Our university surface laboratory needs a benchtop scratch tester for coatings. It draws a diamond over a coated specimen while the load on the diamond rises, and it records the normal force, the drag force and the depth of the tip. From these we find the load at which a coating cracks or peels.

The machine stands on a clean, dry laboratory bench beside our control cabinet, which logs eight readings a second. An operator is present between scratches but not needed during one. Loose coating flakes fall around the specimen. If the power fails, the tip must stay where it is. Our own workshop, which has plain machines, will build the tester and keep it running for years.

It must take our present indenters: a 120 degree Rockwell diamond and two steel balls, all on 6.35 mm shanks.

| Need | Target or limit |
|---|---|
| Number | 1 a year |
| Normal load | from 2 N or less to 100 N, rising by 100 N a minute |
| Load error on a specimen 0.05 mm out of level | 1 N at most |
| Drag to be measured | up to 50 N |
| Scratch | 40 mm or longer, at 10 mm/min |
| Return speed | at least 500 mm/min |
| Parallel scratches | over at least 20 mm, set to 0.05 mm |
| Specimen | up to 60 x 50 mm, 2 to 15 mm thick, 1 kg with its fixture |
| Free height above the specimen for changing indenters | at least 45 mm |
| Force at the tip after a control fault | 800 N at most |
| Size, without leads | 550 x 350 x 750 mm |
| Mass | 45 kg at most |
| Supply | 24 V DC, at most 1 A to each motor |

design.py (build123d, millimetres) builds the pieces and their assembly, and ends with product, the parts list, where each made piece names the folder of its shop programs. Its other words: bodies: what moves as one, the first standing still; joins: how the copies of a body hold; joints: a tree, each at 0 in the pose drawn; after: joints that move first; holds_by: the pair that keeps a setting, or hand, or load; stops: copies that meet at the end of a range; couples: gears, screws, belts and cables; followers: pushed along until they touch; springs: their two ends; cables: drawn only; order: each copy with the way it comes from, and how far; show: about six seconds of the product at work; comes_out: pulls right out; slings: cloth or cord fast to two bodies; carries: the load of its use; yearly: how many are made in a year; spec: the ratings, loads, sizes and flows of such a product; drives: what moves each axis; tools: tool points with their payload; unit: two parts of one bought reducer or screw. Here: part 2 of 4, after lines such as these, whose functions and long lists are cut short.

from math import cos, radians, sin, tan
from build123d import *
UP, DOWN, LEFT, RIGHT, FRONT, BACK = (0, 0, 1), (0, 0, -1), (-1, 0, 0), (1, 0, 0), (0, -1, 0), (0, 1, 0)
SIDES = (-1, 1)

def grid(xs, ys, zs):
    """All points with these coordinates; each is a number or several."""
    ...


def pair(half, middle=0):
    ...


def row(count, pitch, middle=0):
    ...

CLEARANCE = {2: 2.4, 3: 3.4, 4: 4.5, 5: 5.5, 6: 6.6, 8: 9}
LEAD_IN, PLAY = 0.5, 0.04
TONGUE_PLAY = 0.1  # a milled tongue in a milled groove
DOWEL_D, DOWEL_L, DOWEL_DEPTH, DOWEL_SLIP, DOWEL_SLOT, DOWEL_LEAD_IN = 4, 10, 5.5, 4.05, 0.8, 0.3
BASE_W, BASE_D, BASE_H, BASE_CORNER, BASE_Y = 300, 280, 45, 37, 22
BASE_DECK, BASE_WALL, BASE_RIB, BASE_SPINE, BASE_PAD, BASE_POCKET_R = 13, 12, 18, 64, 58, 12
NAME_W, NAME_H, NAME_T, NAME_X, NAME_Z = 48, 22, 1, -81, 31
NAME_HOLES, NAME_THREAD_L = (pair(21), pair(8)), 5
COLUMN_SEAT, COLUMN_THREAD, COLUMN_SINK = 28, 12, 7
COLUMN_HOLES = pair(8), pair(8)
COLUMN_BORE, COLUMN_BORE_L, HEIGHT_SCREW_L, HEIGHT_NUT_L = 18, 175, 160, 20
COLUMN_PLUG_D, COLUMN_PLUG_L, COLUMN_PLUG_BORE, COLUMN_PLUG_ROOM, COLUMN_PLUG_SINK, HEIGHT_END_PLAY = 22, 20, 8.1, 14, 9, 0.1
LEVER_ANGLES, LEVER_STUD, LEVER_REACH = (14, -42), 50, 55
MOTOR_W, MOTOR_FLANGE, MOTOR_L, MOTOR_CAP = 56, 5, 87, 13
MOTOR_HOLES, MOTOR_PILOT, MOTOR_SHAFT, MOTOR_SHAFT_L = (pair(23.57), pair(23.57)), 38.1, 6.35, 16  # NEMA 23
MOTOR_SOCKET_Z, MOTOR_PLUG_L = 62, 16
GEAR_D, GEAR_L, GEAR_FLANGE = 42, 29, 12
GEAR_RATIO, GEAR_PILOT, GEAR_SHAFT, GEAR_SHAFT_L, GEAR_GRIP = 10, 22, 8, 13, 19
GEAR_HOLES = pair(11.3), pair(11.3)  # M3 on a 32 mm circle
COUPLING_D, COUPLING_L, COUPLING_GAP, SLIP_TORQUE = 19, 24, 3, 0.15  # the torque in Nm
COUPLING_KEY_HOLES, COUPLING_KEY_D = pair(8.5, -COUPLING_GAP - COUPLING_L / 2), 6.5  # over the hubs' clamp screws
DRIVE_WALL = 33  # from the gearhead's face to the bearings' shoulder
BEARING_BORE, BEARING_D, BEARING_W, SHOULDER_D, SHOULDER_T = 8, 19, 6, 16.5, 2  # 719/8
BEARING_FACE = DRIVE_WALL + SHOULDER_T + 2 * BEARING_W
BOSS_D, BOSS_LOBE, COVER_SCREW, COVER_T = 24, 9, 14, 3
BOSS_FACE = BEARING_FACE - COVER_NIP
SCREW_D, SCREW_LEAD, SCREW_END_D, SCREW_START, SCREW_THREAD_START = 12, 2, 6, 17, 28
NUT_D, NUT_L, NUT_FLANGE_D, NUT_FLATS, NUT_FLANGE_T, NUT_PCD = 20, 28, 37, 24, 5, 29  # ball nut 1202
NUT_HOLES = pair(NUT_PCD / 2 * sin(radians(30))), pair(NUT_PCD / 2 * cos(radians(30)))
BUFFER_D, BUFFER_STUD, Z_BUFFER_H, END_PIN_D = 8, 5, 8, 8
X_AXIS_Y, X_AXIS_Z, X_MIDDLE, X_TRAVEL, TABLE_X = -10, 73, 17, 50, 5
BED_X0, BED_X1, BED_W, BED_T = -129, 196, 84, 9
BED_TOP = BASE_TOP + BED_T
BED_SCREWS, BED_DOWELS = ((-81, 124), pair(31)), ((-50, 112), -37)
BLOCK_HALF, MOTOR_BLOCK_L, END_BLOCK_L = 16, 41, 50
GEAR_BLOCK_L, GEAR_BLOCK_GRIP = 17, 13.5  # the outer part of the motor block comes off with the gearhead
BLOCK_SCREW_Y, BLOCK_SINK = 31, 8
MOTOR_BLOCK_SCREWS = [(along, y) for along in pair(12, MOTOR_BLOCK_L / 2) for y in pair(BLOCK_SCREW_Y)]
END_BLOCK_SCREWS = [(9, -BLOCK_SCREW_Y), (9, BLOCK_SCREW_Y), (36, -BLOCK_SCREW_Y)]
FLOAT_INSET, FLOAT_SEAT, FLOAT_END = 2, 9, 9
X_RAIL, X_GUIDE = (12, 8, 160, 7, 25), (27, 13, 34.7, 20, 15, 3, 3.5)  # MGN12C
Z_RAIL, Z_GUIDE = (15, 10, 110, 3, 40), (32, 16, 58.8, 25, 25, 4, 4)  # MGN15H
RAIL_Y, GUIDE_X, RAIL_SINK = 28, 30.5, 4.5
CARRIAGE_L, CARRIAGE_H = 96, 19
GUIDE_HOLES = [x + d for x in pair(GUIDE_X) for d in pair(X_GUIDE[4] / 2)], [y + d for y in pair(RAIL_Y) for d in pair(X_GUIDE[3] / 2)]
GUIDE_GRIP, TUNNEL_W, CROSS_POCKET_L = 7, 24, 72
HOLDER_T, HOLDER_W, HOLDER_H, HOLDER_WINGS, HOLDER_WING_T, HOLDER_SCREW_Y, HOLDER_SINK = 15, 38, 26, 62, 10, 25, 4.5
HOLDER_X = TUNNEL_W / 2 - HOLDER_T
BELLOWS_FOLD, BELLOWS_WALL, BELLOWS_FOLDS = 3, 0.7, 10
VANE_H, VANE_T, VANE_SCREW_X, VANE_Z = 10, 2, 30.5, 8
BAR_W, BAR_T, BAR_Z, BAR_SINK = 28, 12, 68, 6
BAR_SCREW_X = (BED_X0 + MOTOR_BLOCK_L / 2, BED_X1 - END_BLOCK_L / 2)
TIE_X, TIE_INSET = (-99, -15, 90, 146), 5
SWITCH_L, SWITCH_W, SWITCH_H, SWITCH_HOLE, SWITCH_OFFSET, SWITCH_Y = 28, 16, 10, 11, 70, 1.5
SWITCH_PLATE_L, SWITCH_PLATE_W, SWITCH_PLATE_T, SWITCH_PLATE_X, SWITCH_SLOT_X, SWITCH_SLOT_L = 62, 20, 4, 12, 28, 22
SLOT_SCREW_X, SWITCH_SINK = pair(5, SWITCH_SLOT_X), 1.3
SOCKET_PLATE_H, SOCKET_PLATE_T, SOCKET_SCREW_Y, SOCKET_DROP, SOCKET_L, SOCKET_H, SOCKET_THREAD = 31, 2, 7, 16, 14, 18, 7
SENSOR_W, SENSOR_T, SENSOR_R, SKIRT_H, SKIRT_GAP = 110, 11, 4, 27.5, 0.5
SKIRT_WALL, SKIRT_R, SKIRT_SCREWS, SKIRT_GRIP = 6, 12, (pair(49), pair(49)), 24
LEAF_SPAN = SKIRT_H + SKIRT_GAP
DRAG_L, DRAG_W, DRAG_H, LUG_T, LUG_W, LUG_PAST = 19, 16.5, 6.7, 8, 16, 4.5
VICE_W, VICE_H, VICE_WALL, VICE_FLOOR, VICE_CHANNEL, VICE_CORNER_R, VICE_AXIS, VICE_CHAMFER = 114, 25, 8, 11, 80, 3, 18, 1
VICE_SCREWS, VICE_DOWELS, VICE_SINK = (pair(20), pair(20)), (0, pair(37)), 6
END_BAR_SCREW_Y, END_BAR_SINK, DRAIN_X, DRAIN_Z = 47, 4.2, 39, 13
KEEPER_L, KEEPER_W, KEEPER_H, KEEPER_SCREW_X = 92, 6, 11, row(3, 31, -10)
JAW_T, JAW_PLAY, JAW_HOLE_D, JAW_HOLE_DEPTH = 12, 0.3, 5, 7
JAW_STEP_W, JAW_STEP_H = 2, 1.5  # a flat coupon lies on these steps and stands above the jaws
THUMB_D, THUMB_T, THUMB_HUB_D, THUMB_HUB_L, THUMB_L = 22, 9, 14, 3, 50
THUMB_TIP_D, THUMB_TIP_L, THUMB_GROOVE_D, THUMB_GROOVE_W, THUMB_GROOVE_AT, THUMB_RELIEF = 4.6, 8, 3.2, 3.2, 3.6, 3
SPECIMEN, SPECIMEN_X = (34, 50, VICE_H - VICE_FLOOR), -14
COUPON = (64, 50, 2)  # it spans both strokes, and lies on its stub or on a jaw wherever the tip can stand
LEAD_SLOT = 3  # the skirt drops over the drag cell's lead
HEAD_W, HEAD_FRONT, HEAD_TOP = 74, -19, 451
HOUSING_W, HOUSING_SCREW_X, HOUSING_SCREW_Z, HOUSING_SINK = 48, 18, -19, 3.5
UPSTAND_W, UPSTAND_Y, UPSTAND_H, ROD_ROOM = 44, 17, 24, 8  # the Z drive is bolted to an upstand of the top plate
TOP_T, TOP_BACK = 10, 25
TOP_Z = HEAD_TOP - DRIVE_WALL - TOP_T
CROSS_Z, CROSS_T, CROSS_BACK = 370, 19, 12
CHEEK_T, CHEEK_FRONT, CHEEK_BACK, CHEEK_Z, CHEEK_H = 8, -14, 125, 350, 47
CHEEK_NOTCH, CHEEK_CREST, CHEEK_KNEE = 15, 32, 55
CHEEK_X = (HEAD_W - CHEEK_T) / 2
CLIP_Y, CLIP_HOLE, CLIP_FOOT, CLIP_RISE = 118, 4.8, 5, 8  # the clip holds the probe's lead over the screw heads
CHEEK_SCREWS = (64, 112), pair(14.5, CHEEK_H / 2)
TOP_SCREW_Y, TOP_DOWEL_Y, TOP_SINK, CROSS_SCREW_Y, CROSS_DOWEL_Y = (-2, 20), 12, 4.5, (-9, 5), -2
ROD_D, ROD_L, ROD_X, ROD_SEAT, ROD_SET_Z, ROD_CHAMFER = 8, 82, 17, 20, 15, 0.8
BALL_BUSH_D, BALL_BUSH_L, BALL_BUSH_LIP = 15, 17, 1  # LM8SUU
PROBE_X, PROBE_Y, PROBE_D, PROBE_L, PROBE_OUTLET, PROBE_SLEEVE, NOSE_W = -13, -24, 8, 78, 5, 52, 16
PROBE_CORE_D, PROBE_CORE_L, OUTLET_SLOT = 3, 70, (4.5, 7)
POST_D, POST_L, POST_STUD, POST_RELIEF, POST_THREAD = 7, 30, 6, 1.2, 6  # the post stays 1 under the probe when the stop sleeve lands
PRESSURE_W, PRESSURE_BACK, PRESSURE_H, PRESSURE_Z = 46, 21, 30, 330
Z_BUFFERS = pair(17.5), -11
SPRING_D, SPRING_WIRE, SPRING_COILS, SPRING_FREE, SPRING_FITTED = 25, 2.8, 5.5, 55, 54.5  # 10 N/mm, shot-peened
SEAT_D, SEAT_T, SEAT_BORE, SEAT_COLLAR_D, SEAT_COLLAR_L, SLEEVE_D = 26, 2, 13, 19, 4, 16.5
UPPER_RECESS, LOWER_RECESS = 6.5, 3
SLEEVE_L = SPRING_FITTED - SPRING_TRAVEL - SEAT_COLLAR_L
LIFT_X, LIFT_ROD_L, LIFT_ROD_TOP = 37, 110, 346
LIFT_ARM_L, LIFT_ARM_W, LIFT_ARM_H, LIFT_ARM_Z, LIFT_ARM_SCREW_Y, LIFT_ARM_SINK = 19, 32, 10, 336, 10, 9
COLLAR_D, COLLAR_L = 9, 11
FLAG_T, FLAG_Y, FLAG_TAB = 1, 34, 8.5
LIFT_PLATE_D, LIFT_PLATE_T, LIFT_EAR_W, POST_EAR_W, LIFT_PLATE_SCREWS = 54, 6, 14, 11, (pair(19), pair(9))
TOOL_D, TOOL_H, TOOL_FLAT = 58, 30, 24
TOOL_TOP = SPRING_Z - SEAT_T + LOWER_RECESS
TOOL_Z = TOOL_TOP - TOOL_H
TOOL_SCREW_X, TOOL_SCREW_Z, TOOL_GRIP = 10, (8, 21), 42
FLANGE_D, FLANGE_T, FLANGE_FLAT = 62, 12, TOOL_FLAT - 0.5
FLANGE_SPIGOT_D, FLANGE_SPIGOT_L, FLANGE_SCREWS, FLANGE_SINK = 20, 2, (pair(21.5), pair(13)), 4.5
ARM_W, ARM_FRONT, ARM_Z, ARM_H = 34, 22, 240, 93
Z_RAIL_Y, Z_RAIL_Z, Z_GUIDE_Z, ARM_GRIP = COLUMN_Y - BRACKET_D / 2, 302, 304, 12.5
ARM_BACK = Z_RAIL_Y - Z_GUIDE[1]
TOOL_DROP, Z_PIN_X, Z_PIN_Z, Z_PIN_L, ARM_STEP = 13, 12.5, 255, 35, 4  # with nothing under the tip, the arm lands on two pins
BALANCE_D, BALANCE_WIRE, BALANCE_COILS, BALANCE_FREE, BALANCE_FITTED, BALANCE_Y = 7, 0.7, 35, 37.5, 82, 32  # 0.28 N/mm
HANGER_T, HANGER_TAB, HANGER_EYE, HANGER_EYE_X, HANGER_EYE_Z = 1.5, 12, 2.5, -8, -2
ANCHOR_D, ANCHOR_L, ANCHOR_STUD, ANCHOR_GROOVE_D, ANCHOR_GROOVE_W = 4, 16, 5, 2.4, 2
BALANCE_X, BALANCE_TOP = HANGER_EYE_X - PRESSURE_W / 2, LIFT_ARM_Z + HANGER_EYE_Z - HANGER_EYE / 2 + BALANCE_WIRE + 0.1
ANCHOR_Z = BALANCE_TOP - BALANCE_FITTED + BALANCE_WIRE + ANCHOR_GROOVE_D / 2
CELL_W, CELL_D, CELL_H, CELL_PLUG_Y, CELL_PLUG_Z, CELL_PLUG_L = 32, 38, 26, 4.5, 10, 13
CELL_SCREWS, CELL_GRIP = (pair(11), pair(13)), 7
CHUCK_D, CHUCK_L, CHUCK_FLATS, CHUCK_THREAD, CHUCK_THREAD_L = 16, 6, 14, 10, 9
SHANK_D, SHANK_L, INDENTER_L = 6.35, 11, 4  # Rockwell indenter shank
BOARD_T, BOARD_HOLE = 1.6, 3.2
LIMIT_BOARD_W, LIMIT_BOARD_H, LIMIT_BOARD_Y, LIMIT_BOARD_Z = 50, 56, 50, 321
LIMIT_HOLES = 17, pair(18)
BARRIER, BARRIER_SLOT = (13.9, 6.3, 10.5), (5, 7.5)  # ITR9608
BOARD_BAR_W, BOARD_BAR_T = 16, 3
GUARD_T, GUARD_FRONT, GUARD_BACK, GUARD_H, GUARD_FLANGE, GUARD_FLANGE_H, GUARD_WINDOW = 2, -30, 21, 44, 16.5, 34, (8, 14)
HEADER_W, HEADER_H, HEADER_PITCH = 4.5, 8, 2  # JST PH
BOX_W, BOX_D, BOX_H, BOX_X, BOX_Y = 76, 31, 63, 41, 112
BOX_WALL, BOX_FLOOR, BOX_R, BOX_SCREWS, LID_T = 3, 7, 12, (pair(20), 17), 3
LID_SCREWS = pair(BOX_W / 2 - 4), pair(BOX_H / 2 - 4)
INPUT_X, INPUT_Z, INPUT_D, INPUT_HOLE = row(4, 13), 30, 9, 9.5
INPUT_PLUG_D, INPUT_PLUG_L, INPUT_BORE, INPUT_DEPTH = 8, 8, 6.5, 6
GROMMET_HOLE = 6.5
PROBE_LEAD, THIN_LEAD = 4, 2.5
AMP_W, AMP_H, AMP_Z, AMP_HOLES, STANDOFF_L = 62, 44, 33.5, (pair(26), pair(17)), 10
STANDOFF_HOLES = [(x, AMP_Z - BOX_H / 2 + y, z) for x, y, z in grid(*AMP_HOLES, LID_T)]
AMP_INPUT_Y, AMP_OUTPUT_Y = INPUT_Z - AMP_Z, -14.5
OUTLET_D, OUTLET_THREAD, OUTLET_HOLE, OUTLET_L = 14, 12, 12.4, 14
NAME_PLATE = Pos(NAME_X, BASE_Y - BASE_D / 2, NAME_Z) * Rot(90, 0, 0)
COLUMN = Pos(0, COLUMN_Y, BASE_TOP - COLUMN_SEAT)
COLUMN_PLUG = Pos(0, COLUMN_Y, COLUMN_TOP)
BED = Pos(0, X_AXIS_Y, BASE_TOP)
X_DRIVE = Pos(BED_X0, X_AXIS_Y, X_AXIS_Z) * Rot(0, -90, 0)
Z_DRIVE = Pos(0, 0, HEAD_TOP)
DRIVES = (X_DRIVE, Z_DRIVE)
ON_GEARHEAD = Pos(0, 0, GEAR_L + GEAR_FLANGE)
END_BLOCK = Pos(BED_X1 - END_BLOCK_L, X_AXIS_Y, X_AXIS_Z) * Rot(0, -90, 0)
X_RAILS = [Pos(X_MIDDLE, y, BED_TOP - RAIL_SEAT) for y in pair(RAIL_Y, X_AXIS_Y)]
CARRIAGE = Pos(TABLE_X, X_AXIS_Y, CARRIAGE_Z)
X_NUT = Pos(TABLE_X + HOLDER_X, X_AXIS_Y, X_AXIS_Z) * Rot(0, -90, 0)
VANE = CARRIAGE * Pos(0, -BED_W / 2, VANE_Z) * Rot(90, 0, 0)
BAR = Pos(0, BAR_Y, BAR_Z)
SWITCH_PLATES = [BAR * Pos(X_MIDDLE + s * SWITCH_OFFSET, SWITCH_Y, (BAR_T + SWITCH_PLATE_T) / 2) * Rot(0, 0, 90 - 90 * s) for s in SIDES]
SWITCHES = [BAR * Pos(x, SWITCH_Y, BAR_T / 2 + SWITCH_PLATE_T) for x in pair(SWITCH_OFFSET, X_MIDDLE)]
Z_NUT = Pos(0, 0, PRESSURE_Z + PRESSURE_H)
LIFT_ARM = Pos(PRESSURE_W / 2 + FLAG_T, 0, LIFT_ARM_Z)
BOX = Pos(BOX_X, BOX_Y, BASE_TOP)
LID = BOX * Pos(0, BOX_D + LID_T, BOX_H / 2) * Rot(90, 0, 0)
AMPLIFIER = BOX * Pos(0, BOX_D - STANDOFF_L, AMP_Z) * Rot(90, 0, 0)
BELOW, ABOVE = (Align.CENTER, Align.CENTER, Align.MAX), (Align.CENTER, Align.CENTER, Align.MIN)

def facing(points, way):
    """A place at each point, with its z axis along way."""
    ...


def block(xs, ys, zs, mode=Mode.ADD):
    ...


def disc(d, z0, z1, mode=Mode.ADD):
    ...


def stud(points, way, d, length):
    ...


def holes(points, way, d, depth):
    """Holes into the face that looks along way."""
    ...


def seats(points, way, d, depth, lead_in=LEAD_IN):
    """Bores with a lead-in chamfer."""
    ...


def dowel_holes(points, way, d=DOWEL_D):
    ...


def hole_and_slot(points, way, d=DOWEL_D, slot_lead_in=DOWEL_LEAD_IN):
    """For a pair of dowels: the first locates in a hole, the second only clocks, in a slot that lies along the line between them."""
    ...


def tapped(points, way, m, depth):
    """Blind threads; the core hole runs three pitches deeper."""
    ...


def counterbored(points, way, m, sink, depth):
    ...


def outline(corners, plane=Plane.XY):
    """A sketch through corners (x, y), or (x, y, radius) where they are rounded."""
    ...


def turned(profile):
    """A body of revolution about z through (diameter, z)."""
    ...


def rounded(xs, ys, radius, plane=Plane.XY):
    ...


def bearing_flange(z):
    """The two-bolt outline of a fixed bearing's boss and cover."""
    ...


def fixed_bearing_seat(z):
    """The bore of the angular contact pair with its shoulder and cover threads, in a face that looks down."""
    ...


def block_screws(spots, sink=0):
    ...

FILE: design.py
def make_skirt():
    inside = pair(SENSOR_W / 2 - SKIRT_WALL)
    with BuildPart() as skirt:
        extrude(rounded(pair(SENSOR_W / 2), pair(SENSOR_W / 2), SENSOR_R), SKIRT_H)
        extrude(rounded(inside, inside, SKIRT_R), SKIRT_H, mode=Mode.SUBTRACT)
        counterbored(grid(*SKIRT_SCREWS, SKIRT_H), UP, 3, SKIRT_H - SKIRT_GRIP, SKIRT_H)
        holes([(0, SENSOR_W / 2, LEAF_SPAN / 2)], BACK, GROMMET_HOLE, SKIRT_WALL)  # the drag cell's lead
        holes([(0, SENSOR_W / 2, LEAF_SPAN / 2)], BACK, 12, SKIRT_WALL - BOX_WALL)
        block(pair(LEAD_SLOT / 2), (inside[1], SENSOR_W / 2), (0, LEAF_SPAN / 2), Mode.SUBTRACT)
    return skirt.part


def make_vice_body():
    half, end = VICE_W / 2, VICE_W / 2 - VICE_WALL
    with BuildPart() as vice:
        block((-half, end), pair(half), (0, VICE_H))
        chamfer(vice.edges().filter_by(Axis.Z).group_by(Axis.X)[0], VICE_CHAMFER)
        extrude(rounded((-end, VICE_W), pair(VICE_CHANNEL / 2), VICE_CORNER_R, Plane.XY.offset(VICE_FLOOR)), VICE_H, mode=Mode.SUBTRACT)
        counterbored(grid(*VICE_SCREWS, VICE_FLOOR), UP, 5, VICE_SINK, VICE_FLOOR)
        dowel_holes(grid(*VICE_DOWELS, 0), DOWN, DOWEL_SLIP)  # it lifts on and off by hand, with no push on the leaves
        holes([(-half, 0, VICE_AXIS)], LEFT, 6, VICE_WALL)  # M6
        tapped(grid(end, pair(END_BAR_SCREW_Y), VICE_AXIS), RIGHT, 4, 10)
        dowel_holes(grid(end, pair(END_BAR_SCREW_Y), VICE_FLOOR / 2), RIGHT)
        holes(grid(KEEPER_SCREW_X, -half, VICE_AXIS), FRONT, CLEARANCE[4], VICE_W)
        holes([(DRAIN_X, -half, DRAIN_Z)], FRONT, 3.4, half - VICE_CHANNEL / 2)
    return vice.part


def make_vice_end():
    with BuildPart() as bar:
        block((0, VICE_WALL), pair(VICE_W / 2), (0, VICE_H))
        chamfer(bar.faces().sort_by(Axis.X)[-1].edges(), VICE_CHAMFER)
        holes([(VICE_WALL, 0, VICE_AXIS)], RIGHT, 6, VICE_WALL)  # M6
        counterbored(grid(VICE_WALL, pair(END_BAR_SCREW_Y), VICE_AXIS), RIGHT, 4, END_BAR_SINK, VICE_WALL)
        hole_and_slot(grid(0, pair(END_BAR_SCREW_Y), VICE_FLOOR / 2), LEFT)
    return bar.part


def make_keeper():
    with BuildPart() as keeper:
        block(pair(KEEPER_L / 2), pair(KEEPER_W / 2), (-KEEPER_H, 0))
        holes(grid(KEEPER_SCREW_X, -KEEPER_W / 2, VICE_AXIS - VICE_H), FRONT, 4, KEEPER_W)  # M4
    return keeper.part


def make_jaw():
    sole, top, half = VICE_FLOOR - VICE_AXIS, VICE_H - VICE_AXIS, (VICE_CHANNEL - JAW_PLAY) / 2
    with BuildPart() as jaw:
        block((0, JAW_T), pair(half - KEEPER_W), (sole, top))
        block((0, JAW_T), pair(half - JAW_PLAY), (sole, top - KEEPER_H - PLAY))  # toes under the keepers
        block((0, JAW_STEP_W), pair(half), (top - JAW_STEP_H, top), Mode.SUBTRACT)
        seats([(JAW_T, 0, 0)], RIGHT, JAW_HOLE_D, JAW_HOLE_DEPTH)
        holes([(JAW_T - JAW_HOLE_DEPTH + THUMB_GROOVE_AT, 0, top)], UP, 3, top)  # M3
    return jaw.part


def make_thumb_screw():
    groove, head = pair(THUMB_GROOVE_W / 2, THUMB_GROOVE_AT), THUMB_L + THUMB_HUB_L
    with BuildPart() as screw:
        turned([(0, 0), (THUMB_TIP_D, 0), (THUMB_TIP_D, groove[0]), (THUMB_GROOVE_D, groove[0]), (THUMB_GROOVE_D, groove[1]),
                (THUMB_TIP_D, groove[1]), (THUMB_TIP_D, THUMB_TIP_L), (6, THUMB_TIP_L + 0.7), (6, THUMB_L - THUMB_RELIEF), (THUMB_TIP_D, THUMB_L - THUMB_RELIEF),
                (THUMB_TIP_D, THUMB_L), (THUMB_HUB_D, THUMB_L), (THUMB_HUB_D, head), (THUMB_D - 2, head), (THUMB_D, head + 1),
                (THUMB_D, head + THUMB_T - 1), (THUMB_D - 2, head + THUMB_T), (0, head + THUMB_T)])
    return screw.part


# ================================================================ head frame
def make_cheek():
    top, notch, foot = TOP_Z - CHEEK_Z, CROSS_Z + CROSS_T - CHEEK_Z, CROSS_Z - CHEEK_Z
    corners = [(CHEEK_FRONT, top), (CHEEK_FRONT, notch), (CHEEK_NOTCH, notch, 3), (CHEEK_NOTCH, foot), (CHEEK_KNEE, 0), (CHEEK_BACK, 0),
               (CHEEK_BACK, CHEEK_H - TONGUE_PLAY), (CHEEK_KNEE, CHEEK_H - TONGUE_PLAY, 7), (CHEEK_CREST, top)]
    with BuildPart() as cheek:
        extrude(outline(corners, Plane.YZ), CHEEK_T / 2, both=True)
        chamfer([edge for face in cheek.faces().filter_by(Axis.X) for edge in face.edges()], LEAD_IN)
        holes([(CHEEK_T / 2, CLIP_Y, CHEEK_H / 2)], RIGHT, CLIP_HOLE, CHEEK_T)
        holes(grid(CHEEK_T / 2, *CHEEK_SCREWS), RIGHT, CLEARANCE[5], CHEEK_T)
        tapped(grid(0, TOP_SCREW_Y, top), UP, 3, 8)
        dowel_holes([(0, TOP_DOWEL_Y, top)], UP)
        tapped(grid(0, CROSS_SCREW_Y, notch), DOWN, 4, 8)
        dowel_holes([(0, CROSS_DOWEL_Y, notch)], DOWN)
    return cheek.part


def make_top_plate():
    half, nose, tip, boss = HEAD_W / 2, pair(NOSE_W / 2, PROBE_X), PROBE_Y - NOSE_W / 2, HEAD_TOP - BOSS_FACE - TOP_Z
    corners = [(half, TOP_BACK), (-half, TOP_BACK), (-half, CHEEK_FRONT), (nose[0], tip, 3), (nose[1], tip, 3), (nose[1], HEAD_FRONT, 3.5),
               (HOUSING_W / 2, HEAD_FRONT), (half, CHEEK_FRONT)]
    with BuildPart() as plate:
        extrude(outline(corners), TOP_T, dir=UP)
        extrude(bearing_flange(boss), -boss, dir=UP)
        fixed_bearing_seat(boss)
        holes(grid(pair(ROD_X), 0, TOP_T), UP, ROD_D + 1, TOP_T)
        counterbored(grid(pair(CHEEK_X), TOP_SCREW_Y, TOP_T), UP, 3, TOP_SINK, TOP_T)
        hole_and_slot(grid(pair(CHEEK_X), TOP_DOWEL_Y, 0), DOWN, DOWEL_SLIP, slot_lead_in=0)  # the bracket alone sets the frame's width
        block(pair((UPSTAND_W - TONGUE_PLAY) / 2), (UPSTAND_Y, TOP_BACK), (TOP_T, TOP_T + UPSTAND_H))
        holes(grid(pair(HOUSING_SCREW_X), TOP_BACK, HEAD_TOP - TOP_Z + HOUSING_SCREW_Z), BACK, 4, TOP_BACK - UPSTAND_Y)  # M4
        seats([(PROBE_X, PROBE_Y, TOP_T)], UP, PROBE_D, TOP_T)
        with BuildSketch(Plane.XY.offset(TOP_T)):  # the probe's outlet rests in this slot
            SlotCenterPoint(((PROBE_X + nose[1] + 1) / 2, PROBE_Y), (nose[1] + 1, PROBE_Y), OUTLET_SLOT[0])
        extrude(amount=-OUTLET_SLOT[1], mode=Mode.SUBTRACT)
        holes([(PROBE_X, tip, TOP_T / 2)], FRONT, 3, NOSE_W / 2)  # M3
    return plate.part


def make_coupling_housing():
    with BuildPart() as housing:
        block(pair(HOUSING_W / 2), pair(HEAD_FRONT), (-DRIVE_WALL, 0))
        seats([(0, 0, 0)], UP, GEAR_PILOT, DRIVE_WALL)
        counterbored(grid(*GEAR_HOLES, -DRIVE_WALL), DOWN, 3, DRIVE_WALL - GEAR_GRIP, DRIVE_WALL)
        block(pair(UPSTAND_W / 2), (UPSTAND_Y, TOP_BACK), (-DRIVE_WALL, 0), Mode.SUBTRACT)  # this groove centres it on the upstand
        counterbored(grid(pair(HOUSING_SCREW_X), HEAD_FRONT, HOUSING_SCREW_Z), FRONT, 4, HOUSING_SINK, UPSTAND_Y - HEAD_FRONT)
        holes(grid(pair(ROD_X), 0, -DRIVE_WALL), DOWN, ROD_D + 1, ROD_ROOM)
        holes(grid(0, HEAD_FRONT, COUPLING_KEY_HOLES), FRONT, COUPLING_KEY_D, -HEAD_FRONT)  # for the coupling's key
    return housing.part


def make_cross_bar():
    half = [(HOUSING_W / 2, HEAD_FRONT, 20), (HEAD_W / 2, CHEEK_FRONT), (HEAD_W / 2, CROSS_BACK)]
    with BuildPart() as bar:
        extrude(outline(half + [(-x, *rest) for x, *rest in reversed(half)]), CROSS_T, dir=UP)
        holes([(0, 0, CROSS_T)], UP, SCREW_D + 1, CROSS_T)
        seats(grid(pair(ROD_X), 0, CROSS_T), UP, BALL_BUSH_D, CROSS_T - BALL_BUSH_LIP)
        holes(grid(pair(ROD_X), 0, CROSS_T), UP, SCREW_D + 1, CROSS_T)
        holes(grid(pair(CHEEK_X), CROSS_SCREW_Y, CROSS_T), UP, CLEARANCE[4], CROSS_T)
        hole_and_slot(grid(pair(CHEEK_X), CROSS_DOWEL_Y, CROSS_T), UP, DOWEL_SLIP, slot_lead_in=0)
        holes(grid(pair(ROD_X), HEAD_FRONT, CROSS_T / 2), FRONT, 4, -HEAD_FRONT)  # M4
    return bar.part


# ================================================================ loading slide
def make_pressure_block():
    with BuildPart() as pressure:
        block(pair(PRESSURE_W / 2), (HEAD_FRONT, PRESSURE_BACK), (0, PRESSURE_H))
        seats([(0, 0, PRESSURE_H)], UP, NUT_D, PRESSURE_H)
        seats([(0, 0, 0)], DOWN, SEAT_D, UPPER_RECESS)
        seats(grid(pair(ROD_X), 0, PRESSURE_H), UP, ROD_D, ROD_SEAT)
        tapped(grid(*NUT_HOLES, PRESSURE_H), UP, 4, 9)
        tapped(grid(*Z_BUFFERS, PRESSURE_H), UP, 3, BUFFER_STUD + 1)
        holes(grid(pair(ROD_X), HEAD_FRONT, ROD_SET_Z), FRONT, 4, -HEAD_FRONT)  # M4
        for s, way in zip(SIDES, (LEFT, RIGHT)):  # for the spring hanger and the lift arm
            tapped(grid(s * PRESSURE_W / 2, pair(LIFT_ARM_SCREW_Y), LIFT_ARM_Z - PRESSURE_Z), way, 3, 6)
    return pressure.part


def make_guide_rod():
    with BuildPart() as rod:
        disc(ROD_D, 0, ROD_L)  # ground shafting, h6
        chamfer(rod.edges().filter_by(GeomType.CIRCLE), ROD_CHAMFER)
    return rod.part


def seat_profile():
    flange = SEAT_D - 0.1
    return [(SEAT_BORE, -SEAT_T), (flange - 1, -SEAT_T), (flange, 0.5 - SEAT_T), (flange, 0), (SEAT_COLLAR_D, 0), (SEAT_COLLAR_D, SEAT_COLLAR_L - 1)]


def make_spring_seat():
    with BuildPart() as seat:
        turned(seat_profile() + [(SEAT_COLLAR_D - 2, SEAT_COLLAR_L), (SEAT_BORE, SEAT_COLLAR_L)])
    return seat.part


def make_stop_sleeve():
    with BuildPart() as sleeve:
        turned(seat_profile() + [(SLEEVE_D, SEAT_COLLAR_L + 1), (SLEEVE_D, SLEEVE_L - 0.5), (SLEEVE_D - 1, SLEEVE_L), (SEAT_BORE, SLEEVE_L)])
    return sleeve.part


def make_load_spring():
    with BuildPart() as spring:
        disc(SPRING_D, 0, SPRING_FITTED)
        disc(SPRING_D - 2 * SPRING_WIRE, 0, SPRING_FITTED, Mode.SUBTRACT)
    return spring.part


def make_balance_spring():
    mean, wire = BALANCE_D - BALANCE_WIRE, BALANCE_WIRE / 2
    coils = mean - wire, BALANCE_FITTED - mean + wire
    with BuildPart() as spring:
        disc(BALANCE_D, *coils)
        disc(mean - BALANCE_WIRE, *coils, Mode.SUBTRACT)
        for end, s in ((wire, 1), (BALANCE_FITTED - wire, -1)):  # a hook at each end
            with BuildLine(Plane.XZ) as hook:
                bow = CenterArc((0, end + s * mean / 2), mean / 2, 0, -270 * s)
                Line(bow @ 1, (mean / 2, end + s * mean))
            with BuildSketch(Plane(hook.line @ 0, z_dir=hook.line % 0)):
                Circle(wire)
            sweep(path=hook.line)
    return spring.part


def make_spring_hanger():
    t, start, (front, back) = HANGER_T, -LIFT_ARM_W / 2, pair(HANGER_T / 2, BALANCE_Y)
    section = [(0, start), (0, back, 2 * t), (-HANGER_TAB, back), (-HANGER_TAB, front), (-t, front, t), (-t, start)]
    with BuildPart() as hanger:
        extrude(outline(section), LIFT_ARM_H / 2, both=True)
        holes(grid(0, pair(LIFT_ARM_SCREW_Y), 0), RIGHT, CLEARANCE[3], t)
        holes([(HANGER_EYE_X, back, HANGER_EYE_Z)], BACK, HANGER_EYE, t)
    return hanger.part


def make_lift_arm():
    with BuildPart() as arm:
        block((0, LIFT_ARM_L), pair(LIFT_ARM_W / 2), pair(LIFT_ARM_H / 2))
        chamfer(arm.edges().filter_by(Axis.Z).group_by(Axis.X)[-1], 1.5)
        counterbored(grid(LIFT_ARM_L, pair(LIFT_ARM_SCREW_Y), 0), RIGHT, 3, LIFT_ARM_SINK, LIFT_ARM_L)
        holes([(LIFT_X - LIFT_ARM.position.X, 0, LIFT_ARM_H / 2)], UP, 5, LIFT_ARM_H)  # M5
    return arm.part


def make_lift_collar():
    with BuildPart() as collar:
        disc(COLLAR_D, -COLLAR_L, 0)
        chamfer(collar.edges().filter_by(GeomType.CIRCLE), 0.5)
        holes([(0, 0, 0)], UP, 5, COLLAR_L)  # M5
    return collar.part


def make_flag():
    t, start = FLAG_T, -LIFT_ARM_W / 2
    section = [(0, start), (t, start), (t, FLAG_Y - t, t), (FLAG_TAB, FLAG_Y - t), (FLAG_TAB, FLAG_Y), (0, FLAG_Y, 2 * t)]
    with BuildPart() as flag:
        extrude(outline(section), LIFT_ARM_H / 2, both=True)
        holes(grid(t, pair(LIFT_ARM_SCREW_Y), 0), RIGHT, CLEARANCE[3], t)
    return flag.part


# ================================================================ tool slide
def make_tool_arm():
    with BuildPart() as arm:
        block(pair(ARM_W / 2), (ARM_FRONT, ARM_BACK), (0, ARM_H))
        block(pair(ARM_W / 2), (ARM_FRONT, TOOL_FLAT), (0, TOOL_TOP - ARM_Z), Mode.SUBTRACT)  # the ledge squares the tool housing
        block(pair(ARM_W / 2), (ARM_BACK - ARM_STEP, ARM_BACK), (0, Z_PIN_Z + END_PIN_D / 2 + TOOL_DROP - ARM_Z), Mode.SUBTRACT)
        counterbored(grid(pair(Z_GUIDE[3] / 2), ARM_FRONT, pair(Z_GUIDE[4] / 2, Z_GUIDE_Z - ARM_Z)), FRONT, 3, ARM_BACK - ARM_FRONT - ARM_GRIP, ARM_BACK - ARM_FRONT)
        tapped(grid(pair(TOOL_SCREW_X), TOOL_FLAT, [TOOL_Z - ARM_Z + z for z in TOOL_SCREW_Z]), FRONT, 4, 10)
        tapped([(-ARM_W / 2, BALANCE_Y, ANCHOR_Z - ARM_Z)], LEFT, 3, ANCHOR_STUD + 1)
    return arm.part


def make_tool_housing():
    with BuildPart() as housing:
        disc(TOOL_D, 0, TOOL_H)
        chamfer(housing.edges().sort_by(Axis.Z)[-1], 2)
        block(pair(TOOL_D), (TOOL_FLAT, TOOL_D), (0, TOOL_H), Mode.SUBTRACT)
        seats([(0, 0, TOOL_H)], UP, SEAT_D, LOWER_RECESS)
        seats([(0, 0, 0)], DOWN, FLANGE_SPIGOT_D, FLANGE_SPIGOT_L + 0.5)
        counterbored(grid(pair(TOOL_SCREW_X), -TOOL_D / 2, TOOL_SCREW_Z), FRONT, 4, TOOL_D / 2 + TOOL_FLAT - TOOL_GRIP, TOOL_D)
        tapped(grid(*LIFT_PLATE_SCREWS, TOOL_H), UP, 3, 7.5)
        tapped(grid(*FLANGE_SCREWS, 0), DOWN, 4, 10)
    return housing.part


def make_lift_plate():
    with BuildPart() as plate:
        with BuildSketch() as sketch:
            Circle(LIFT_PLATE_D / 2)
            SlotCenterPoint((LIFT_X / 2, 0), (LIFT_X, 0), LIFT_EAR_W)
            with Locations((PROBE_X, PROBE_Y)):
                Circle(POST_EAR_W / 2)
            fillet([v for v in sketch.vertices() if abs(Vector(v).length - LIFT_PLATE_D / 2) < 0.01 and abs(v.Y) > 1], 4.5)
            with Locations((0, ARM_FRONT - 0.5)):
                Rectangle(LIFT_PLATE_D, LIFT_PLATE_D, align=(Align.CENTER, Align.MIN), mode=Mode.SUBTRACT)
        extrude(amount=LIFT_PLATE_T)
        seats([(0, 0, LIFT_PLATE_T)], UP, SEAT_D + 1, LIFT_PLATE_T)
        seats([(LIFT_X, 0, LIFT_PLATE_T)], UP, 6, LIFT_PLATE_T)
        holes([(PROBE_X, PROBE_Y, LIFT_PLATE_T)], UP, 4, LIFT_PLATE_T)  # M4
        holes(grid(*LIFT_PLATE_SCREWS, LIFT_PLATE_T), UP, CLEARANCE[3], LIFT_PLATE_T)
    return plate.part


def make_probe_post():
    with BuildPart() as post:
        turned([(0, -POST_STUD), (3, -POST_STUD), (4, 0.5 - POST_STUD), (4, -POST_RELIEF), (3, -POST_RELIEF), (3, 0), (POST_D, 0), (POST_D, POST_L - 2), (POST_D - 2, POST_L), (0, POST_L)])
        tapped([(0, 0, POST_L)], UP, 3, POST_THREAD)
    return post.part

def make_sensor_flange():
    spigot = FLANGE_SPIGOT_D - PLAY
    with BuildPart() as flange:
        turned([(0, -FLANGE_T), (FLANGE_D - 2, -FLANGE_T), (FLANGE_D, 1 - FLANGE_T), (FLANGE_D, -1), (FLANGE_D - 2, 0), (spigot, 0),
                (spigot, FLANGE_SPIGOT_L - 0.5), (spigot - 1, FLANGE_SPIGOT_L), (0, FLANGE_SPIGOT_L)])
        block(pair(FLANGE_D), (FLANGE_FLAT, FLANGE_D), (-FLANGE_T, 0), Mode.SUBTRACT)
        counterbored(grid(*FLANGE_SCREWS, -FLANGE_T), DOWN, 4, FLANGE_SINK, FLANGE_T)
        counterbored(grid(*CELL_SCREWS, 0), UP, 3, FLANGE_T - CELL_GRIP, FLANGE_T)
    return flange.part


def make_tool_holder():
    with BuildPart() as holder:
        turned([(0, -CHUCK_L), (CHUCK_D - 1, -CHUCK_L), (CHUCK_D, 0.5 - CHUCK_L), (CHUCK_D, 0), (CHUCK_THREAD - 1.4, 0), (CHUCK_THREAD - 1.4, 2), (CHUCK_THREAD, 2),
                (CHUCK_THREAD, CHUCK_THREAD_L - 0.7), (CHUCK_THREAD - 1.4, CHUCK_THREAD_L), (0, CHUCK_THREAD_L)])
        block(pair(CHUCK_FLATS / 2), pair(CHUCK_D), pair(CHUCK_D), Mode.INTERSECT)
        seats([(0, 0, -CHUCK_L)], DOWN, SHANK_D, CHUCK_L + CHUCK_THREAD_L, 0.3)  # 6.35 H7 for a Rockwell indenter
        holes([(0, -CHUCK_D / 2, -CHUCK_L / 2)], FRONT, 3, CHUCK_D / 2)  # M3
    return holder.part


# ================================================================ boards and their housings
def make_limit_board():
    with BuildPart() as board:
        block(pair(LIMIT_BOARD_W / 2), pair(LIMIT_BOARD_H / 2), (0, BOARD_T))
        holes(grid(*LIMIT_HOLES, BOARD_T), UP, BOARD_HOLE, BOARD_T)
    return board.part


def make_board_bar():
    with BuildPart() as bar:
        extrude(rounded(pair(BOARD_BAR_W / 2), pair(LIMIT_BOARD_H / 2), 1), BOARD_BAR_T)
        holes(grid(0, LIMIT_HOLES[1], BOARD_BAR_T), UP, CLEARANCE[3], BOARD_BAR_T)
    return bar.part


def make_board_guard():
    t, neck = GUARD_T, GUARD_FRONT + 8
    section = [(neck, 0), (neck, t), (GUARD_FRONT, t, 2 * t), (GUARD_FRONT, t - GUARD_FLANGE), (GUARD_FRONT + t, t - GUARD_FLANGE), (GUARD_FRONT + t, 0, t)]
    with BuildPart() as guard:
        extrude(rounded((neck, GUARD_BACK), pair(GUARD_H / 2), 2), t)
        extrude(outline(section, Plane.XZ), GUARD_FLANGE_H / 2, both=True)
        extrude(rounded(pair(GUARD_WINDOW[0] / 2), pair(GUARD_WINDOW[1] / 2), 1), t, mode=Mode.SUBTRACT)
        holes(grid(*LIMIT_HOLES, t), UP, CLEARANCE[3], t)
    return guard.part


def make_amplifier_box():
    with BuildPart() as box:
        block(pair(BOX_W / 2), (0, BOX_D), (0, BOX_H))
        room = rounded(pair(BOX_W / 2 - BOX_WALL), (BOX_FLOOR, BOX_H - BOX_WALL), BOX_R, Plane.XZ.offset(-BOX_D))
        extrude(room, BOX_D - BOX_WALL, mode=Mode.SUBTRACT)
        holes(grid(INPUT_X, 0, INPUT_Z), FRONT, INPUT_HOLE, BOX_WALL)
        tapped([(x, BOX_D, BOX_H / 2 + z) for x, z, _ in grid(*LID_SCREWS, 0)], BACK, 3, 7)
        holes(grid(*BOX_SCREWS, 0), DOWN, 4, BOX_FLOOR)  # M4
    return box.part


def make_amplifier_lid():
    with BuildPart() as lid:
        block(pair(BOX_W / 2), pair(BOX_H / 2), (0, LID_T))
        holes(grid(*LID_SCREWS, LID_T), UP, CLEARANCE[3], LID_T)
        holes(STANDOFF_HOLES, UP, 3, LID_T)  # M3
        holes([(0, AMP_Z + AMP_OUTPUT_Y - BOX_H / 2, LID_T)], UP, OUTLET_HOLE, LID_T)
    return lid.part


def make_amplifier_board():
    with BuildPart() as board:
        block(pair(AMP_W / 2), pair(AMP_H / 2), (0, BOARD_T))
        holes(grid(*AMP_HOLES, BOARD_T), UP, BOARD_HOLE, BOARD_T)
    return board.part


# ================================================================ bought parts
CAP_HEAD = {3: (5.5, 2.5), 4: (7, 3), 5: (8.5, 4), 6: (10, 5), 8: (13, 6)}  # ISO 4762: head, key
BUTTON_HEAD = {2: (4, 1.6, 1.3), 3: (5.7, 1.65, 2), 4: (7.6, 2.2, 2.5)}  # ISO 7045 (M2) and ISO 7380: head, height, key
THIN_NUT = {4: (7, 2), 5: (8, 2.5), 8: (13, 4), 12: (14, 2.5)}  # ISO 4035, and a panel nut M12: across flats, height


def hexagon(across, z):
    with BuildSketch(Plane.XY.offset(z)) as sketch:
        RegularPolygon(across / 2, 6, major_radius=False)
    return sketch.sketch


def make_screw(standard, m, length):
    with BuildPart() as screw:
        disc(m, -length, 0)
        chamfer(screw.edges().sort_by(Axis.Z)[0], 0.12 * m)
        if standard == "ISO4762":
            (head, key), top = CAP_HEAD[m], m
            disc(head, 0, top)
        elif standard == "ISO4026":
            key, top = m / 2, 0
        else:
            head, top, key = BUTTON_HEAD[m]
            disc(head, 0, top)
            fillet(screw.edges().sort_by(Axis.Z)[-1], 0.7 * top)
        extrude(hexagon(key, top), -0.4 * m, mode=Mode.SUBTRACT)
    return screw.part


def make_nut(m):
    across, height = THIN_NUT[m]
    with BuildPart() as nut:
        extrude(hexagon(across, 0), height)
        disc(m, 0, height, Mode.SUBTRACT)
    return nut.part


def make_height_locknut():
    with BuildPart() as nut:  # ISO 7040 M8
        extrude(hexagon(13, 0), 6.8)
        disc(12.2, 0, 9.2)
        disc(8, 0, 9.2, Mode.SUBTRACT)
    return nut.part


def make_ring(bore, d, length):
    with BuildPart() as ring:
        disc(d, 0, length)
        disc(bore, 0, length, Mode.SUBTRACT)
    return ring.part


def make_pin(d, length):
    with BuildPart() as pin:
        disc(d, 0, length)
        chamfer(pin.edges().filter_by(GeomType.CIRCLE), 0.1 * d)
    return pin.part


def make_clip():
    with BuildPart() as clip:
        turned([(5, 0), (11, 0), (11, 0.7), (5, 0.7)])
        block((0, 6), pair(2.05), (0, 0.7), Mode.SUBTRACT)
    return clip.part


def make_buffer(d, height, m, length):
    with BuildPart() as buffer:
        disc(d, 0, height)
        fillet(buffer.edges().sort_by(Axis.Z)[-1], d / 10)
        disc(m, -length, 0)
    return buffer.part


def make_clamp_lever():
    handle = Plane((0, 0, 24), x_dir=BACK, z_dir=(cos(radians(20)), 0, sin(radians(20))))
    with BuildPart() as lever:
        turned([(0, -LEVER_STUD), (8, -LEVER_STUD), (8, 0), (13.5, 0), (13.5, 7), (18, 7), (18, 30), (14, 33), (0, 33)])
        for along, width, depth in ((0, 14, 11), (LEVER_REACH, 8.5, 7)):
            with BuildSketch(handle.offset(along)):
                RectangleRounded(width, depth, 3)
        loft()
        with Locations(handle.offset(LEVER_REACH)):
            Sphere(5)
    return lever.part


def make_motor(length):
    half, cap = MOTOR_W / 2, length - MOTOR_CAP
    with BuildPart() as motor:
        extrude(rounded(pair(half), pair(half), 4), MOTOR_FLANGE)
        for z0, z1, inset in ((MOTOR_FLANGE, 18, 0), (18, 19, 0.6), (19, 48, 0), (48, 49, 0.6), (49, cap, 0)):  # end shields and stack
            with BuildSketch(Plane.XY.offset(z0)):
                Rectangle(MOTOR_W - 2 * inset, MOTOR_W - 2 * inset)
                with GridLocations(MOTOR_W, MOTOR_W, 2, 2):
                    RectangleRounded(19, 19, 5, mode=Mode.SUBTRACT)
            extrude(amount=z1 - z0)
        with BuildSketch(Plane.XY.offset(cap)) as encoder_cap:
            Rectangle(MOTOR_W - 2, MOTOR_W - 2)
            chamfer(encoder_cap.vertices(), 13)
        extrude(amount=MOTOR_CAP)
        chamfer(motor.faces().sort_by(Axis.Z)[-1].edges(), 2)
        disc(MOTOR_PILOT, -1.6, 0)
        holes(grid(*MOTOR_HOLES, MOTOR_FLANGE), UP, 5.2, MOTOR_FLANGE)
        holes([(0, half, MOTOR_SOCKET_Z)], BACK, 12, 6)  # keyed socket
        disc(MOTOR_SHAFT + 0.05, -1.6, cap + 7, Mode.SUBTRACT)
        disc(29, 17, 50, Mode.SUBTRACT)
        disc(27, cap + 2, cap + 5, Mode.SUBTRACT)
    return motor.part


def make_rotor(length):
    cap = length - MOTOR_CAP
    with BuildPart() as rotor:
        disc(MOTOR_SHAFT, -MOTOR_SHAFT_L, cap + 6)
        disc(28, 17.05, 49.95)  # magnets
        disc(26, cap + 3, cap + 4)  # encoder disc
    return rotor.part


def make_motor_plug():
    with BuildPart() as plug:
        turned([(0, -6), (12, -6), (12, 0), (17, 0), (17, 9), (11, MOTOR_PLUG_L), (0, MOTOR_PLUG_L)])
    return plug.part


def make_gearhead():
    top = GEAR_L + GEAR_FLANGE
    with BuildPart() as case:
        disc(GEAR_D, 0, GEAR_L)
        disc(GEAR_PILOT - 0.02, -2, 0)
        extrude(rounded(pair(MOTOR_W / 2), pair(MOTOR_W / 2), 4, Plane.XY.offset(GEAR_L)), GEAR_FLANGE)
        holes([(0, 0, top)], UP, MOTOR_PILOT + 0.02, 2)
        holes(grid(*MOTOR_HOLES, top), UP, 5, 10)
        holes(grid(*GEAR_HOLES, 0), DOWN, 3, 8)
        disc(GEAR_SHAFT + 0.05, -2, 12, Mode.SUBTRACT)
        disc(33, 12, 21, Mode.SUBTRACT)
        disc(16.05, 21, top, Mode.SUBTRACT)
    return case.part


def make_gear_output():
    with BuildPart() as carrier:
        disc(GEAR_SHAFT, -GEAR_SHAFT_L, 13)
        disc(32, 12.05, 20.95)
        disc(6.1, 14, 21, Mode.SUBTRACT)
    return carrier.part


def make_gear_input():
    top = GEAR_L + GEAR_FLANGE
    with BuildPart() as sun:
        disc(6, 14.05, 22)
        disc(16, 22, top - 3)
        disc(MOTOR_SHAFT, top - MOTOR_SHAFT_L - 1, top, Mode.SUBTRACT)
    return sun.part


def make_coupling():
    with BuildPart() as coupling:
        disc(COUPLING_D, -COUPLING_L, 0)
        for z in row(4, 2, -COUPLING_L / 2):  # friction discs, disc springs, setting ring and the flexible member
            disc(COUPLING_D, z - 0.5, z + 0.5, Mode.SUBTRACT)
        disc(13, -COUPLING_L, 0)
        disc(GEAR_SHAFT, -COUPLING_L / 2, 0, Mode.SUBTRACT)
        disc(SCREW_END_D, -COUPLING_L, 0, Mode.SUBTRACT)
    return coupling.part


def make_thrust_ring(d, land, split):
    """One ring of a 719/8 bearing, with half of the sealed ball room."""
    with BuildPart() as ring:
        turned([(d, 0), (land, 0), (land, 0.3), (split, 0.3), (split, BEARING_W - 0.3), (land, BEARING_W - 0.3), (land, BEARING_W), (d, BEARING_W)])
    return ring.part


def make_ball_screw(end, floating):
    with BuildPart() as screw:
        disc(SCREW_END_D, -SCREW_THREAD_START, -SCREW_START)
        disc(BEARING_BORE, -BEARING_FACE, -SCREW_THREAD_START)
        disc(SCREW_D, -end, -BEARING_FACE)
        if floating:
            disc(SCREW_END_D, -end - BEARING_W, -end)
            disc(5, -end - FLOAT_END, -end)  # DIN 6799 groove
            disc(SCREW_END_D, -end - FLOAT_END, -end - BEARING_W - 0.75)
        ends = screw.edges().filter_by(GeomType.CIRCLE).sort_by(Axis.Z)
        chamfer([ends[0], ends[-1]], 0.5)
    return screw.part


def make_ball_nut():
    with BuildPart() as nut:
        disc(NUT_FLANGE_D, 0, NUT_FLANGE_T)
        block(pair(NUT_FLATS / 2), pair(NUT_FLANGE_D), (0, NUT_FLANGE_T), Mode.INTERSECT)
        disc(NUT_D - 0.02, NUT_FLANGE_T - NUT_L, 0)
        holes([(0, 0, NUT_FLANGE_T)], UP, SCREW_D + 0.05, NUT_L)
        holes(grid(*NUT_HOLES, NUT_FLANGE_T), UP, CLEARANCE[4], NUT_FLANGE_T)
    return nut.part


def rail_section(rail, play):
    half, height = rail[0] / 2 + play, rail[1]
    side = [(half, 0), (half, height - 4 + play), (half - 1, height - 3.5 + play), (half - 1, height - 2 - play), (half, height - 1.5 - play), (half, height + play)]
    return outline(side + [(-y, z) for y, z in reversed(side)], Plane.YZ)


def make_rail(rail):
    _, height, length, count, pitch = rail
    with BuildPart() as bar:
        extrude(rail_section(rail, 0), length / 2, both=True)
        counterbored(grid(row(count, pitch), 0, height), UP, 3, RAIL_SINK, height)
    return bar.part


def make_guide_block(rail, guide):
    width, height, length, across, along, gap, thread = guide
    with BuildPart() as guide_block:
        block(pair(length / 2), pair(width / 2), (gap, height))
        extrude(rail_section(rail, 0.02), length / 2, both=True, mode=Mode.SUBTRACT)
        holes(grid(pair(along / 2), pair(across / 2), height), UP, 3, thread)
    return guide_block.part


def make_bellows(length):
    stations = row(2 * BELLOWS_FOLDS + 1, (length - 2) / (2 * BELLOWS_FOLDS), length / 2)
    half, height = BED_W / 2 - 0.5, X_AXIS_Z + BLOCK_HALF - BED_TOP
    with BuildPart() as bellows:
        for wall, foot, mode in ((0, 0.3, Mode.ADD), (BELLOWS_WALL, -1, Mode.SUBTRACT)):
            insets = [wall + BELLOWS_FOLD * (1 - k % 2) for k in range(len(stations))]
            folds = [outline([(i - half, foot), (half - i, foot), (half - i, height - i), (i - half, height - i)], Plane.YZ.offset(x)) for x, i in zip(stations, insets)]
            loft(folds, ruled=True, mode=mode)
        for xs in ((0, 1), (length - 1, length)):  # end frames with hook-and-loop tape
            block(xs, pair(half), (0.3, height))
            block(xs, pair(half - insets[0]), (0, height - insets[0]), Mode.SUBTRACT)
    return bellows.part


def make_limit_switch():
    with BuildPart() as switch:
        extrude(rounded(pair(SWITCH_L / 2), pair(SWITCH_W / 2), 2.5), SWITCH_H)
        holes(grid(pair(SWITCH_HOLE), 0, SWITCH_H), UP, 3.1, SWITCH_H)
        holes(grid(pair(SWITCH_HOLE), 0, SWITCH_H), UP, 6.4, SWITCH_SINK)
    return switch.part


def make_limit_socket():
    with BuildPart() as socket:
        extrude(rounded(pair(BAR_W / 2), pair(SOCKET_H / 2), 2), -SOCKET_L)
        holes(grid(pair(SOCKET_SCREW_Y), 0, 0), UP, 3, SOCKET_THREAD)
        holes(grid(-BAR_W / 2, pair(3.5), -SOCKET_L / 2), LEFT, 3.2, 3)  # the two switch leads
        holes([(BAR_W / 2, 0, -SOCKET_L / 2)], RIGHT, 5, 3)
    return socket.part


def make_cable_tie():
    with BuildPart() as tie:
        extrude(rounded(pair(4.8), (0, 5.2), 2.4, Plane.YZ), 2, both=True)
        extrude(rounded(pair(3.8), (1, 4.2), 1.4, Plane.YZ), 2, both=True, mode=Mode.SUBTRACT)
        block(pair(3), (-9, -4.3), (0.5, 5))  # head
        disc(5, -TIE_INSET, 0.5)  # push-in foot
    return tie.part


def make_lock_screw():
    with BuildPart() as screw:
        turned([(0, -20), (3, -20), (4, -19.5), (4, 0), (8, 0), (8, 6), (15, 6), (16, 6.5), (16, 9), (15, 9.5), (0, 9.5)])  # DIN 464 M4 x 20
    return screw.part


def make_drag_cell():
    with BuildPart() as cell:
        Box(DRAG_L, DRAG_W, DRAG_H)
        for s, way in zip(SIDES, (LEFT, RIGHT)):
            block(pair(0.4, s * 3.5), (-s * 5, s * DRAG_W), pair(DRAG_H), Mode.SUBTRACT)
            holes([(s * DRAG_L / 2, 0, 0)], way, 3, 5)
    return cell.part


def make_normal_cell():
    with BuildPart() as cell:
        extrude(rounded(pair(CELL_W / 2), pair(CELL_D / 2), 1), CELL_H)
        block(pair(CELL_W), pair(CELL_D), (4, 4.6), Mode.SUBTRACT)  # gap above the measuring plate
        block(pair(CELL_W / 2 - 1), pair(CELL_D / 2 - 1), (4, 4.6))
        stud([(CELL_W / 2, CELL_PLUG_Y, CELL_PLUG_Z)], RIGHT, 9, CELL_PLUG_L - 5)
        stud([(CELL_W / 2, CELL_PLUG_Y, CELL_PLUG_Z)], RIGHT, 6, CELL_PLUG_L)
        stud(grid(CELL_W / 2, -10, (8, 21)), RIGHT, 5, 1.5)  # the screws of its side cover
        holes(grid(*CELL_SCREWS, CELL_H), UP, 3, 7)
        holes([(0, 0, 0)], DOWN, CHUCK_THREAD, CHUCK_THREAD_L + 2)
    return cell.part


def make_indenter(ball=0):
    nose = [(ball, ball / 2 - INDENTER_L), (0, ball / 2 - INDENTER_L)] if ball else [(2, tan(radians(30)) - INDENTER_L), (0, -INDENTER_L)]  # 120 degree cone
    with BuildPart() as indenter:
        turned([(0, SHANK_L), (SHANK_D - 1, SHANK_L), (SHANK_D - 0.02, SHANK_L - 0.5), (SHANK_D - 0.02, 0), (9, 0), (9, -1), *nose])
        if ball:
            with Locations((0, 0, 0.49 * ball - INDENTER_L)):
                Sphere(0.49 * ball)
    return indenter.part


def make_probe():
    with BuildPart() as probe:
        disc(PROBE_D - 0.02, -PROBE_L, 0)
        stud([(0, 0, -PROBE_OUTLET)], RIGHT, 4, PROBE_SLEEVE)
        stud([(NOSE_W / 2 + 4, 0, -PROBE_OUTLET)], RIGHT, 8, 18)
        stud(grid(row(8, 2.5, PROBE_SLEEVE - 11), 0, -PROBE_OUTLET), RIGHT, 6.5, 1.5)  # kink guard
        holes([(0, 0, -PROBE_L)], DOWN, PROBE_CORE_D + 1, PROBE_L - 2)
    return probe.part


def make_light_barrier():
    with BuildPart() as barrier:
        Box(*BARRIER, align=ABOVE)
        block(pair(BARRIER_SLOT[0] / 2), pair(BARRIER[1]), (BARRIER[2] - BARRIER_SLOT[1], BARRIER[2]), Mode.SUBTRACT)
    return barrier.part


def make_header(pins):
    half = (pins + 1) * HEADER_PITCH / 2
    with BuildPart() as header:
        block(pair(half), pair(HEADER_W / 2), (0, HEADER_H - 2))
        block(pair(half - 0.6), pair(HEADER_W / 2 - 0.5), (0, HEADER_H))  # its plug
    return header.part


def make_standoff():
    with BuildPart() as standoff:
        extrude(hexagon(5.5, 0), -STANDOFF_L)
        disc(3, -STANDOFF_L - LID_T, -STANDOFF_L)
        holes([(0, 0, 0)], UP, 3, 6)
    return standoff.part


def make_lead_coupler():
    with BuildPart() as coupler:
        extrude(rounded(pair(4), pair(2.5), 1), 8, both=True)
        block(pair(1.5), (0, 4), (-4, 2))  # latch
    return coupler.part


def make_grommet(lead):
    bore = lead - 0.3  # it grips the lead
    with BuildPart() as grommet:
        turned([(bore, 2), (7.5, 2), (9.5, 1), (9.5, 0), (GROMMET_HOLE, 0), (GROMMET_HOLE, -BOX_WALL), (8, -BOX_WALL), (6, -BOX_WALL - 1.5), (bore, -BOX_WALL - 1.5)])
    return grommet.part


def make_input_socket():
    top = BOX_D - STANDOFF_L - BOARD_T
    with BuildPart() as socket:
        turned([(0, 0), (INPUT_D, 0), (INPUT_D, top - LEAD_IN), (INPUT_D - 2 * LEAD_IN, top), (0, top)])
        seats([(0, 0, top)], UP, INPUT_BORE, INPUT_DEPTH, 0.3)
        block(pair(0.5), (INPUT_BORE / 2 - 0.7, INPUT_BORE / 2 + 0.3), (top - INPUT_DEPTH, top - 1))  # key
    return socket.part


def make_input_plug():
    with BuildPart() as plug:
        turned([(0, -INPUT_DEPTH), (INPUT_BORE - 0.6, -INPUT_DEPTH), (INPUT_BORE, 0.3 - INPUT_DEPTH), (INPUT_BORE, 0), (INPUT_PLUG_D, 0),
                (INPUT_PLUG_D, INPUT_PLUG_L - 3), (5, INPUT_PLUG_L), (0, INPUT_PLUG_L)])
        block(pair(0.6), (INPUT_BORE / 2 - 0.8, INPUT_BORE), (-INPUT_DEPTH, 0), Mode.SUBTRACT)  # keyway
    return plug.part


def make_signal_socket():
    with BuildPart() as socket:
        disc(OUTLET_D, -STANDOFF_L, 0)
        disc(OUTLET_THREAD, 0, OUTLET_L)
        holes([(0, 0, OUTLET_L)], UP, 9, 8)
        block(pair(0.7), (3.5, 5), (OUTLET_L - 8, OUTLET_L))  # key
    return socket.part


def make_spring_anchor():
    groove = pair(ANCHOR_GROOVE_W / 2, -BALANCE_X - ARM_W / 2)
    with BuildPart() as anchor:
        turned([(0, -ANCHOR_STUD), (3, -ANCHOR_STUD), (3, 0), (ANCHOR_D, 0), (ANCHOR_D, groove[0]), (ANCHOR_GROOVE_D, groove[0]), (ANCHOR_GROOVE_D, groove[1]),
                (ANCHOR_D, groove[1]), (ANCHOR_D, ANCHOR_L), (0, ANCHOR_L)])
        extrude(hexagon(5, 0), 2.5)
    return anchor.part


def make_lead_clip():
    with BuildPart() as clip:
        disc(9, 0, 1)
        disc(CLIP_HOLE + 0.2, -CLIP_FOOT, 0)  # push-in foot
        block(pair(2), pair(PROBE_LEAD / 2 + 1.5), (0, CLIP_RISE + PROBE_LEAD / 2 + 1.5))
        holes([(2, 0, CLIP_RISE)], RIGHT, PROBE_LEAD + 0.2, 4)
    return clip.part


def make_cabinet_plug():
    with BuildPart() as plug:
        extrude(outline([(0, -7), (0, 7), (-18, 20), (-38, 20), (-38, -20), (-18, -20)]), 15, dir=UP)
        extrude(outline([(-11, 3.5), (11, 3.5), (12.5, 11.5), (-12.5, 11.5)], Plane.YZ.offset(-38)), 6, dir=LEFT)
    return plug.part


def make_specimen():
    with BuildPart() as specimen:
        Box(*SPECIMEN, align=ABOVE)
        with Locations((0, 0, SPECIMEN[2])):
            Box(*COUPON, align=ABOVE)
    return specimen.part


# ================================================================ fasteners
def on(frames, points, way=UP):
    """Places in the product for points that are given in one or several frames."""
    return [frame * place for frame in (frames if isinstance(frames, (list, tuple)) else [frames]) for place in facing(points, way)]


CAP, BUTTON, PAN, SET = "ISO4762", "ISO7380", "ISO7045", "ISO4026"
SCREWS = {  # standard, thread, length, places
    "Column screw": (CAP, 6, 20, on(COLUMN, grid(*COLUMN_HOLES, COLUMN_SEAT + COLUMN_SINK - BASE_H), DOWN)),
    "Height screw": (CAP, 8, HEIGHT_SCREW_L, on(COLUMN_PLUG, [(0, 0, -COLUMN_PLUG_SINK)])),
    "Name plate screw": (PAN, 2, 5, on(NAME_PLATE, grid(*NAME_HOLES, NAME_T))),
    "Box screw": (CAP, 4, 20, on(BOX, grid(*BOX_SCREWS, -BASE_DECK), DOWN)),
    "Lid screw": (BUTTON, 3, 8, on(LID, grid(*LID_SCREWS, 0), DOWN)),
    "Amplifier screw": (CAP, 3, 5, on(AMPLIFIER, grid(*AMP_HOLES, BOARD_T))),
    "Bed screw": (CAP, 5, 10, on(BED, grid(*BED_SCREWS, BED_T - 5.5))),
    "X rail screw": (CAP, 3, 10, on(X_RAILS, grid(row(*X_RAIL[3:]), 0, X_RAIL[1] - RAIL_SINK))),
    "Motor block screw": (CAP, 5, 25, on(X_DRIVE, block_screws(MOTOR_BLOCK_SCREWS, BLOCK_SINK), RIGHT)),
    "End block screw": (CAP, 5, 25, on(END_BLOCK, block_screws(END_BLOCK_SCREWS, BLOCK_SINK), RIGHT)),
    "Cover screw": (BUTTON, 3, 8, on(DRIVES, grid(0, pair(COVER_SCREW), -BEARING_FACE - COVER_T), DOWN)),
    "Gear block screw": (CAP, 3, 20, on(X_DRIVE, grid(*GEAR_HOLES, -GEAR_BLOCK_GRIP), DOWN)),
    "Gearhead screw": (CAP, 3, 25, on(Z_DRIVE, grid(*GEAR_HOLES, -GEAR_GRIP), DOWN)),
    "Motor screw": (CAP, 5, 12, on([drive * ON_GEARHEAD for drive in DRIVES], grid(*MOTOR_HOLES, MOTOR_FLANGE))),
    "Nut flange screw": (BUTTON, 4, 12, on([X_NUT, Z_NUT], grid(*NUT_HOLES, NUT_FLANGE_T))),
    "Holder screw": (CAP, 4, 12, on(CARRIAGE, grid(HOLDER_X + HOLDER_T / 2, pair(HOLDER_SCREW_Y), CARRIAGE_H - HOLDER_SINK))),
    "Carriage screw": (CAP, 3, 10, on(CARRIAGE, grid(*GUIDE_HOLES, GUIDE_GRIP))),
    "Vane screw": (BUTTON, 3, 6, on(VANE, grid(pair(VANE_SCREW_X), 0, VANE_T))),
    "Bar screw": (CAP, 4, 30, on(BAR, grid(BAR_SCREW_X, BAR_SINK - BAR_W / 2, 0), FRONT)),
    "Slot screw": (BUTTON, 4, 12, on(SWITCH_PLATES, grid(SLOT_SCREW_X, 0, SWITCH_PLATE_T / 2 + 0.8))),
    "Switch screw": (BUTTON, 3, 12, on(SWITCHES, grid(pair(SWITCH_HOLE), 0, SWITCH_H - SWITCH_SINK))),
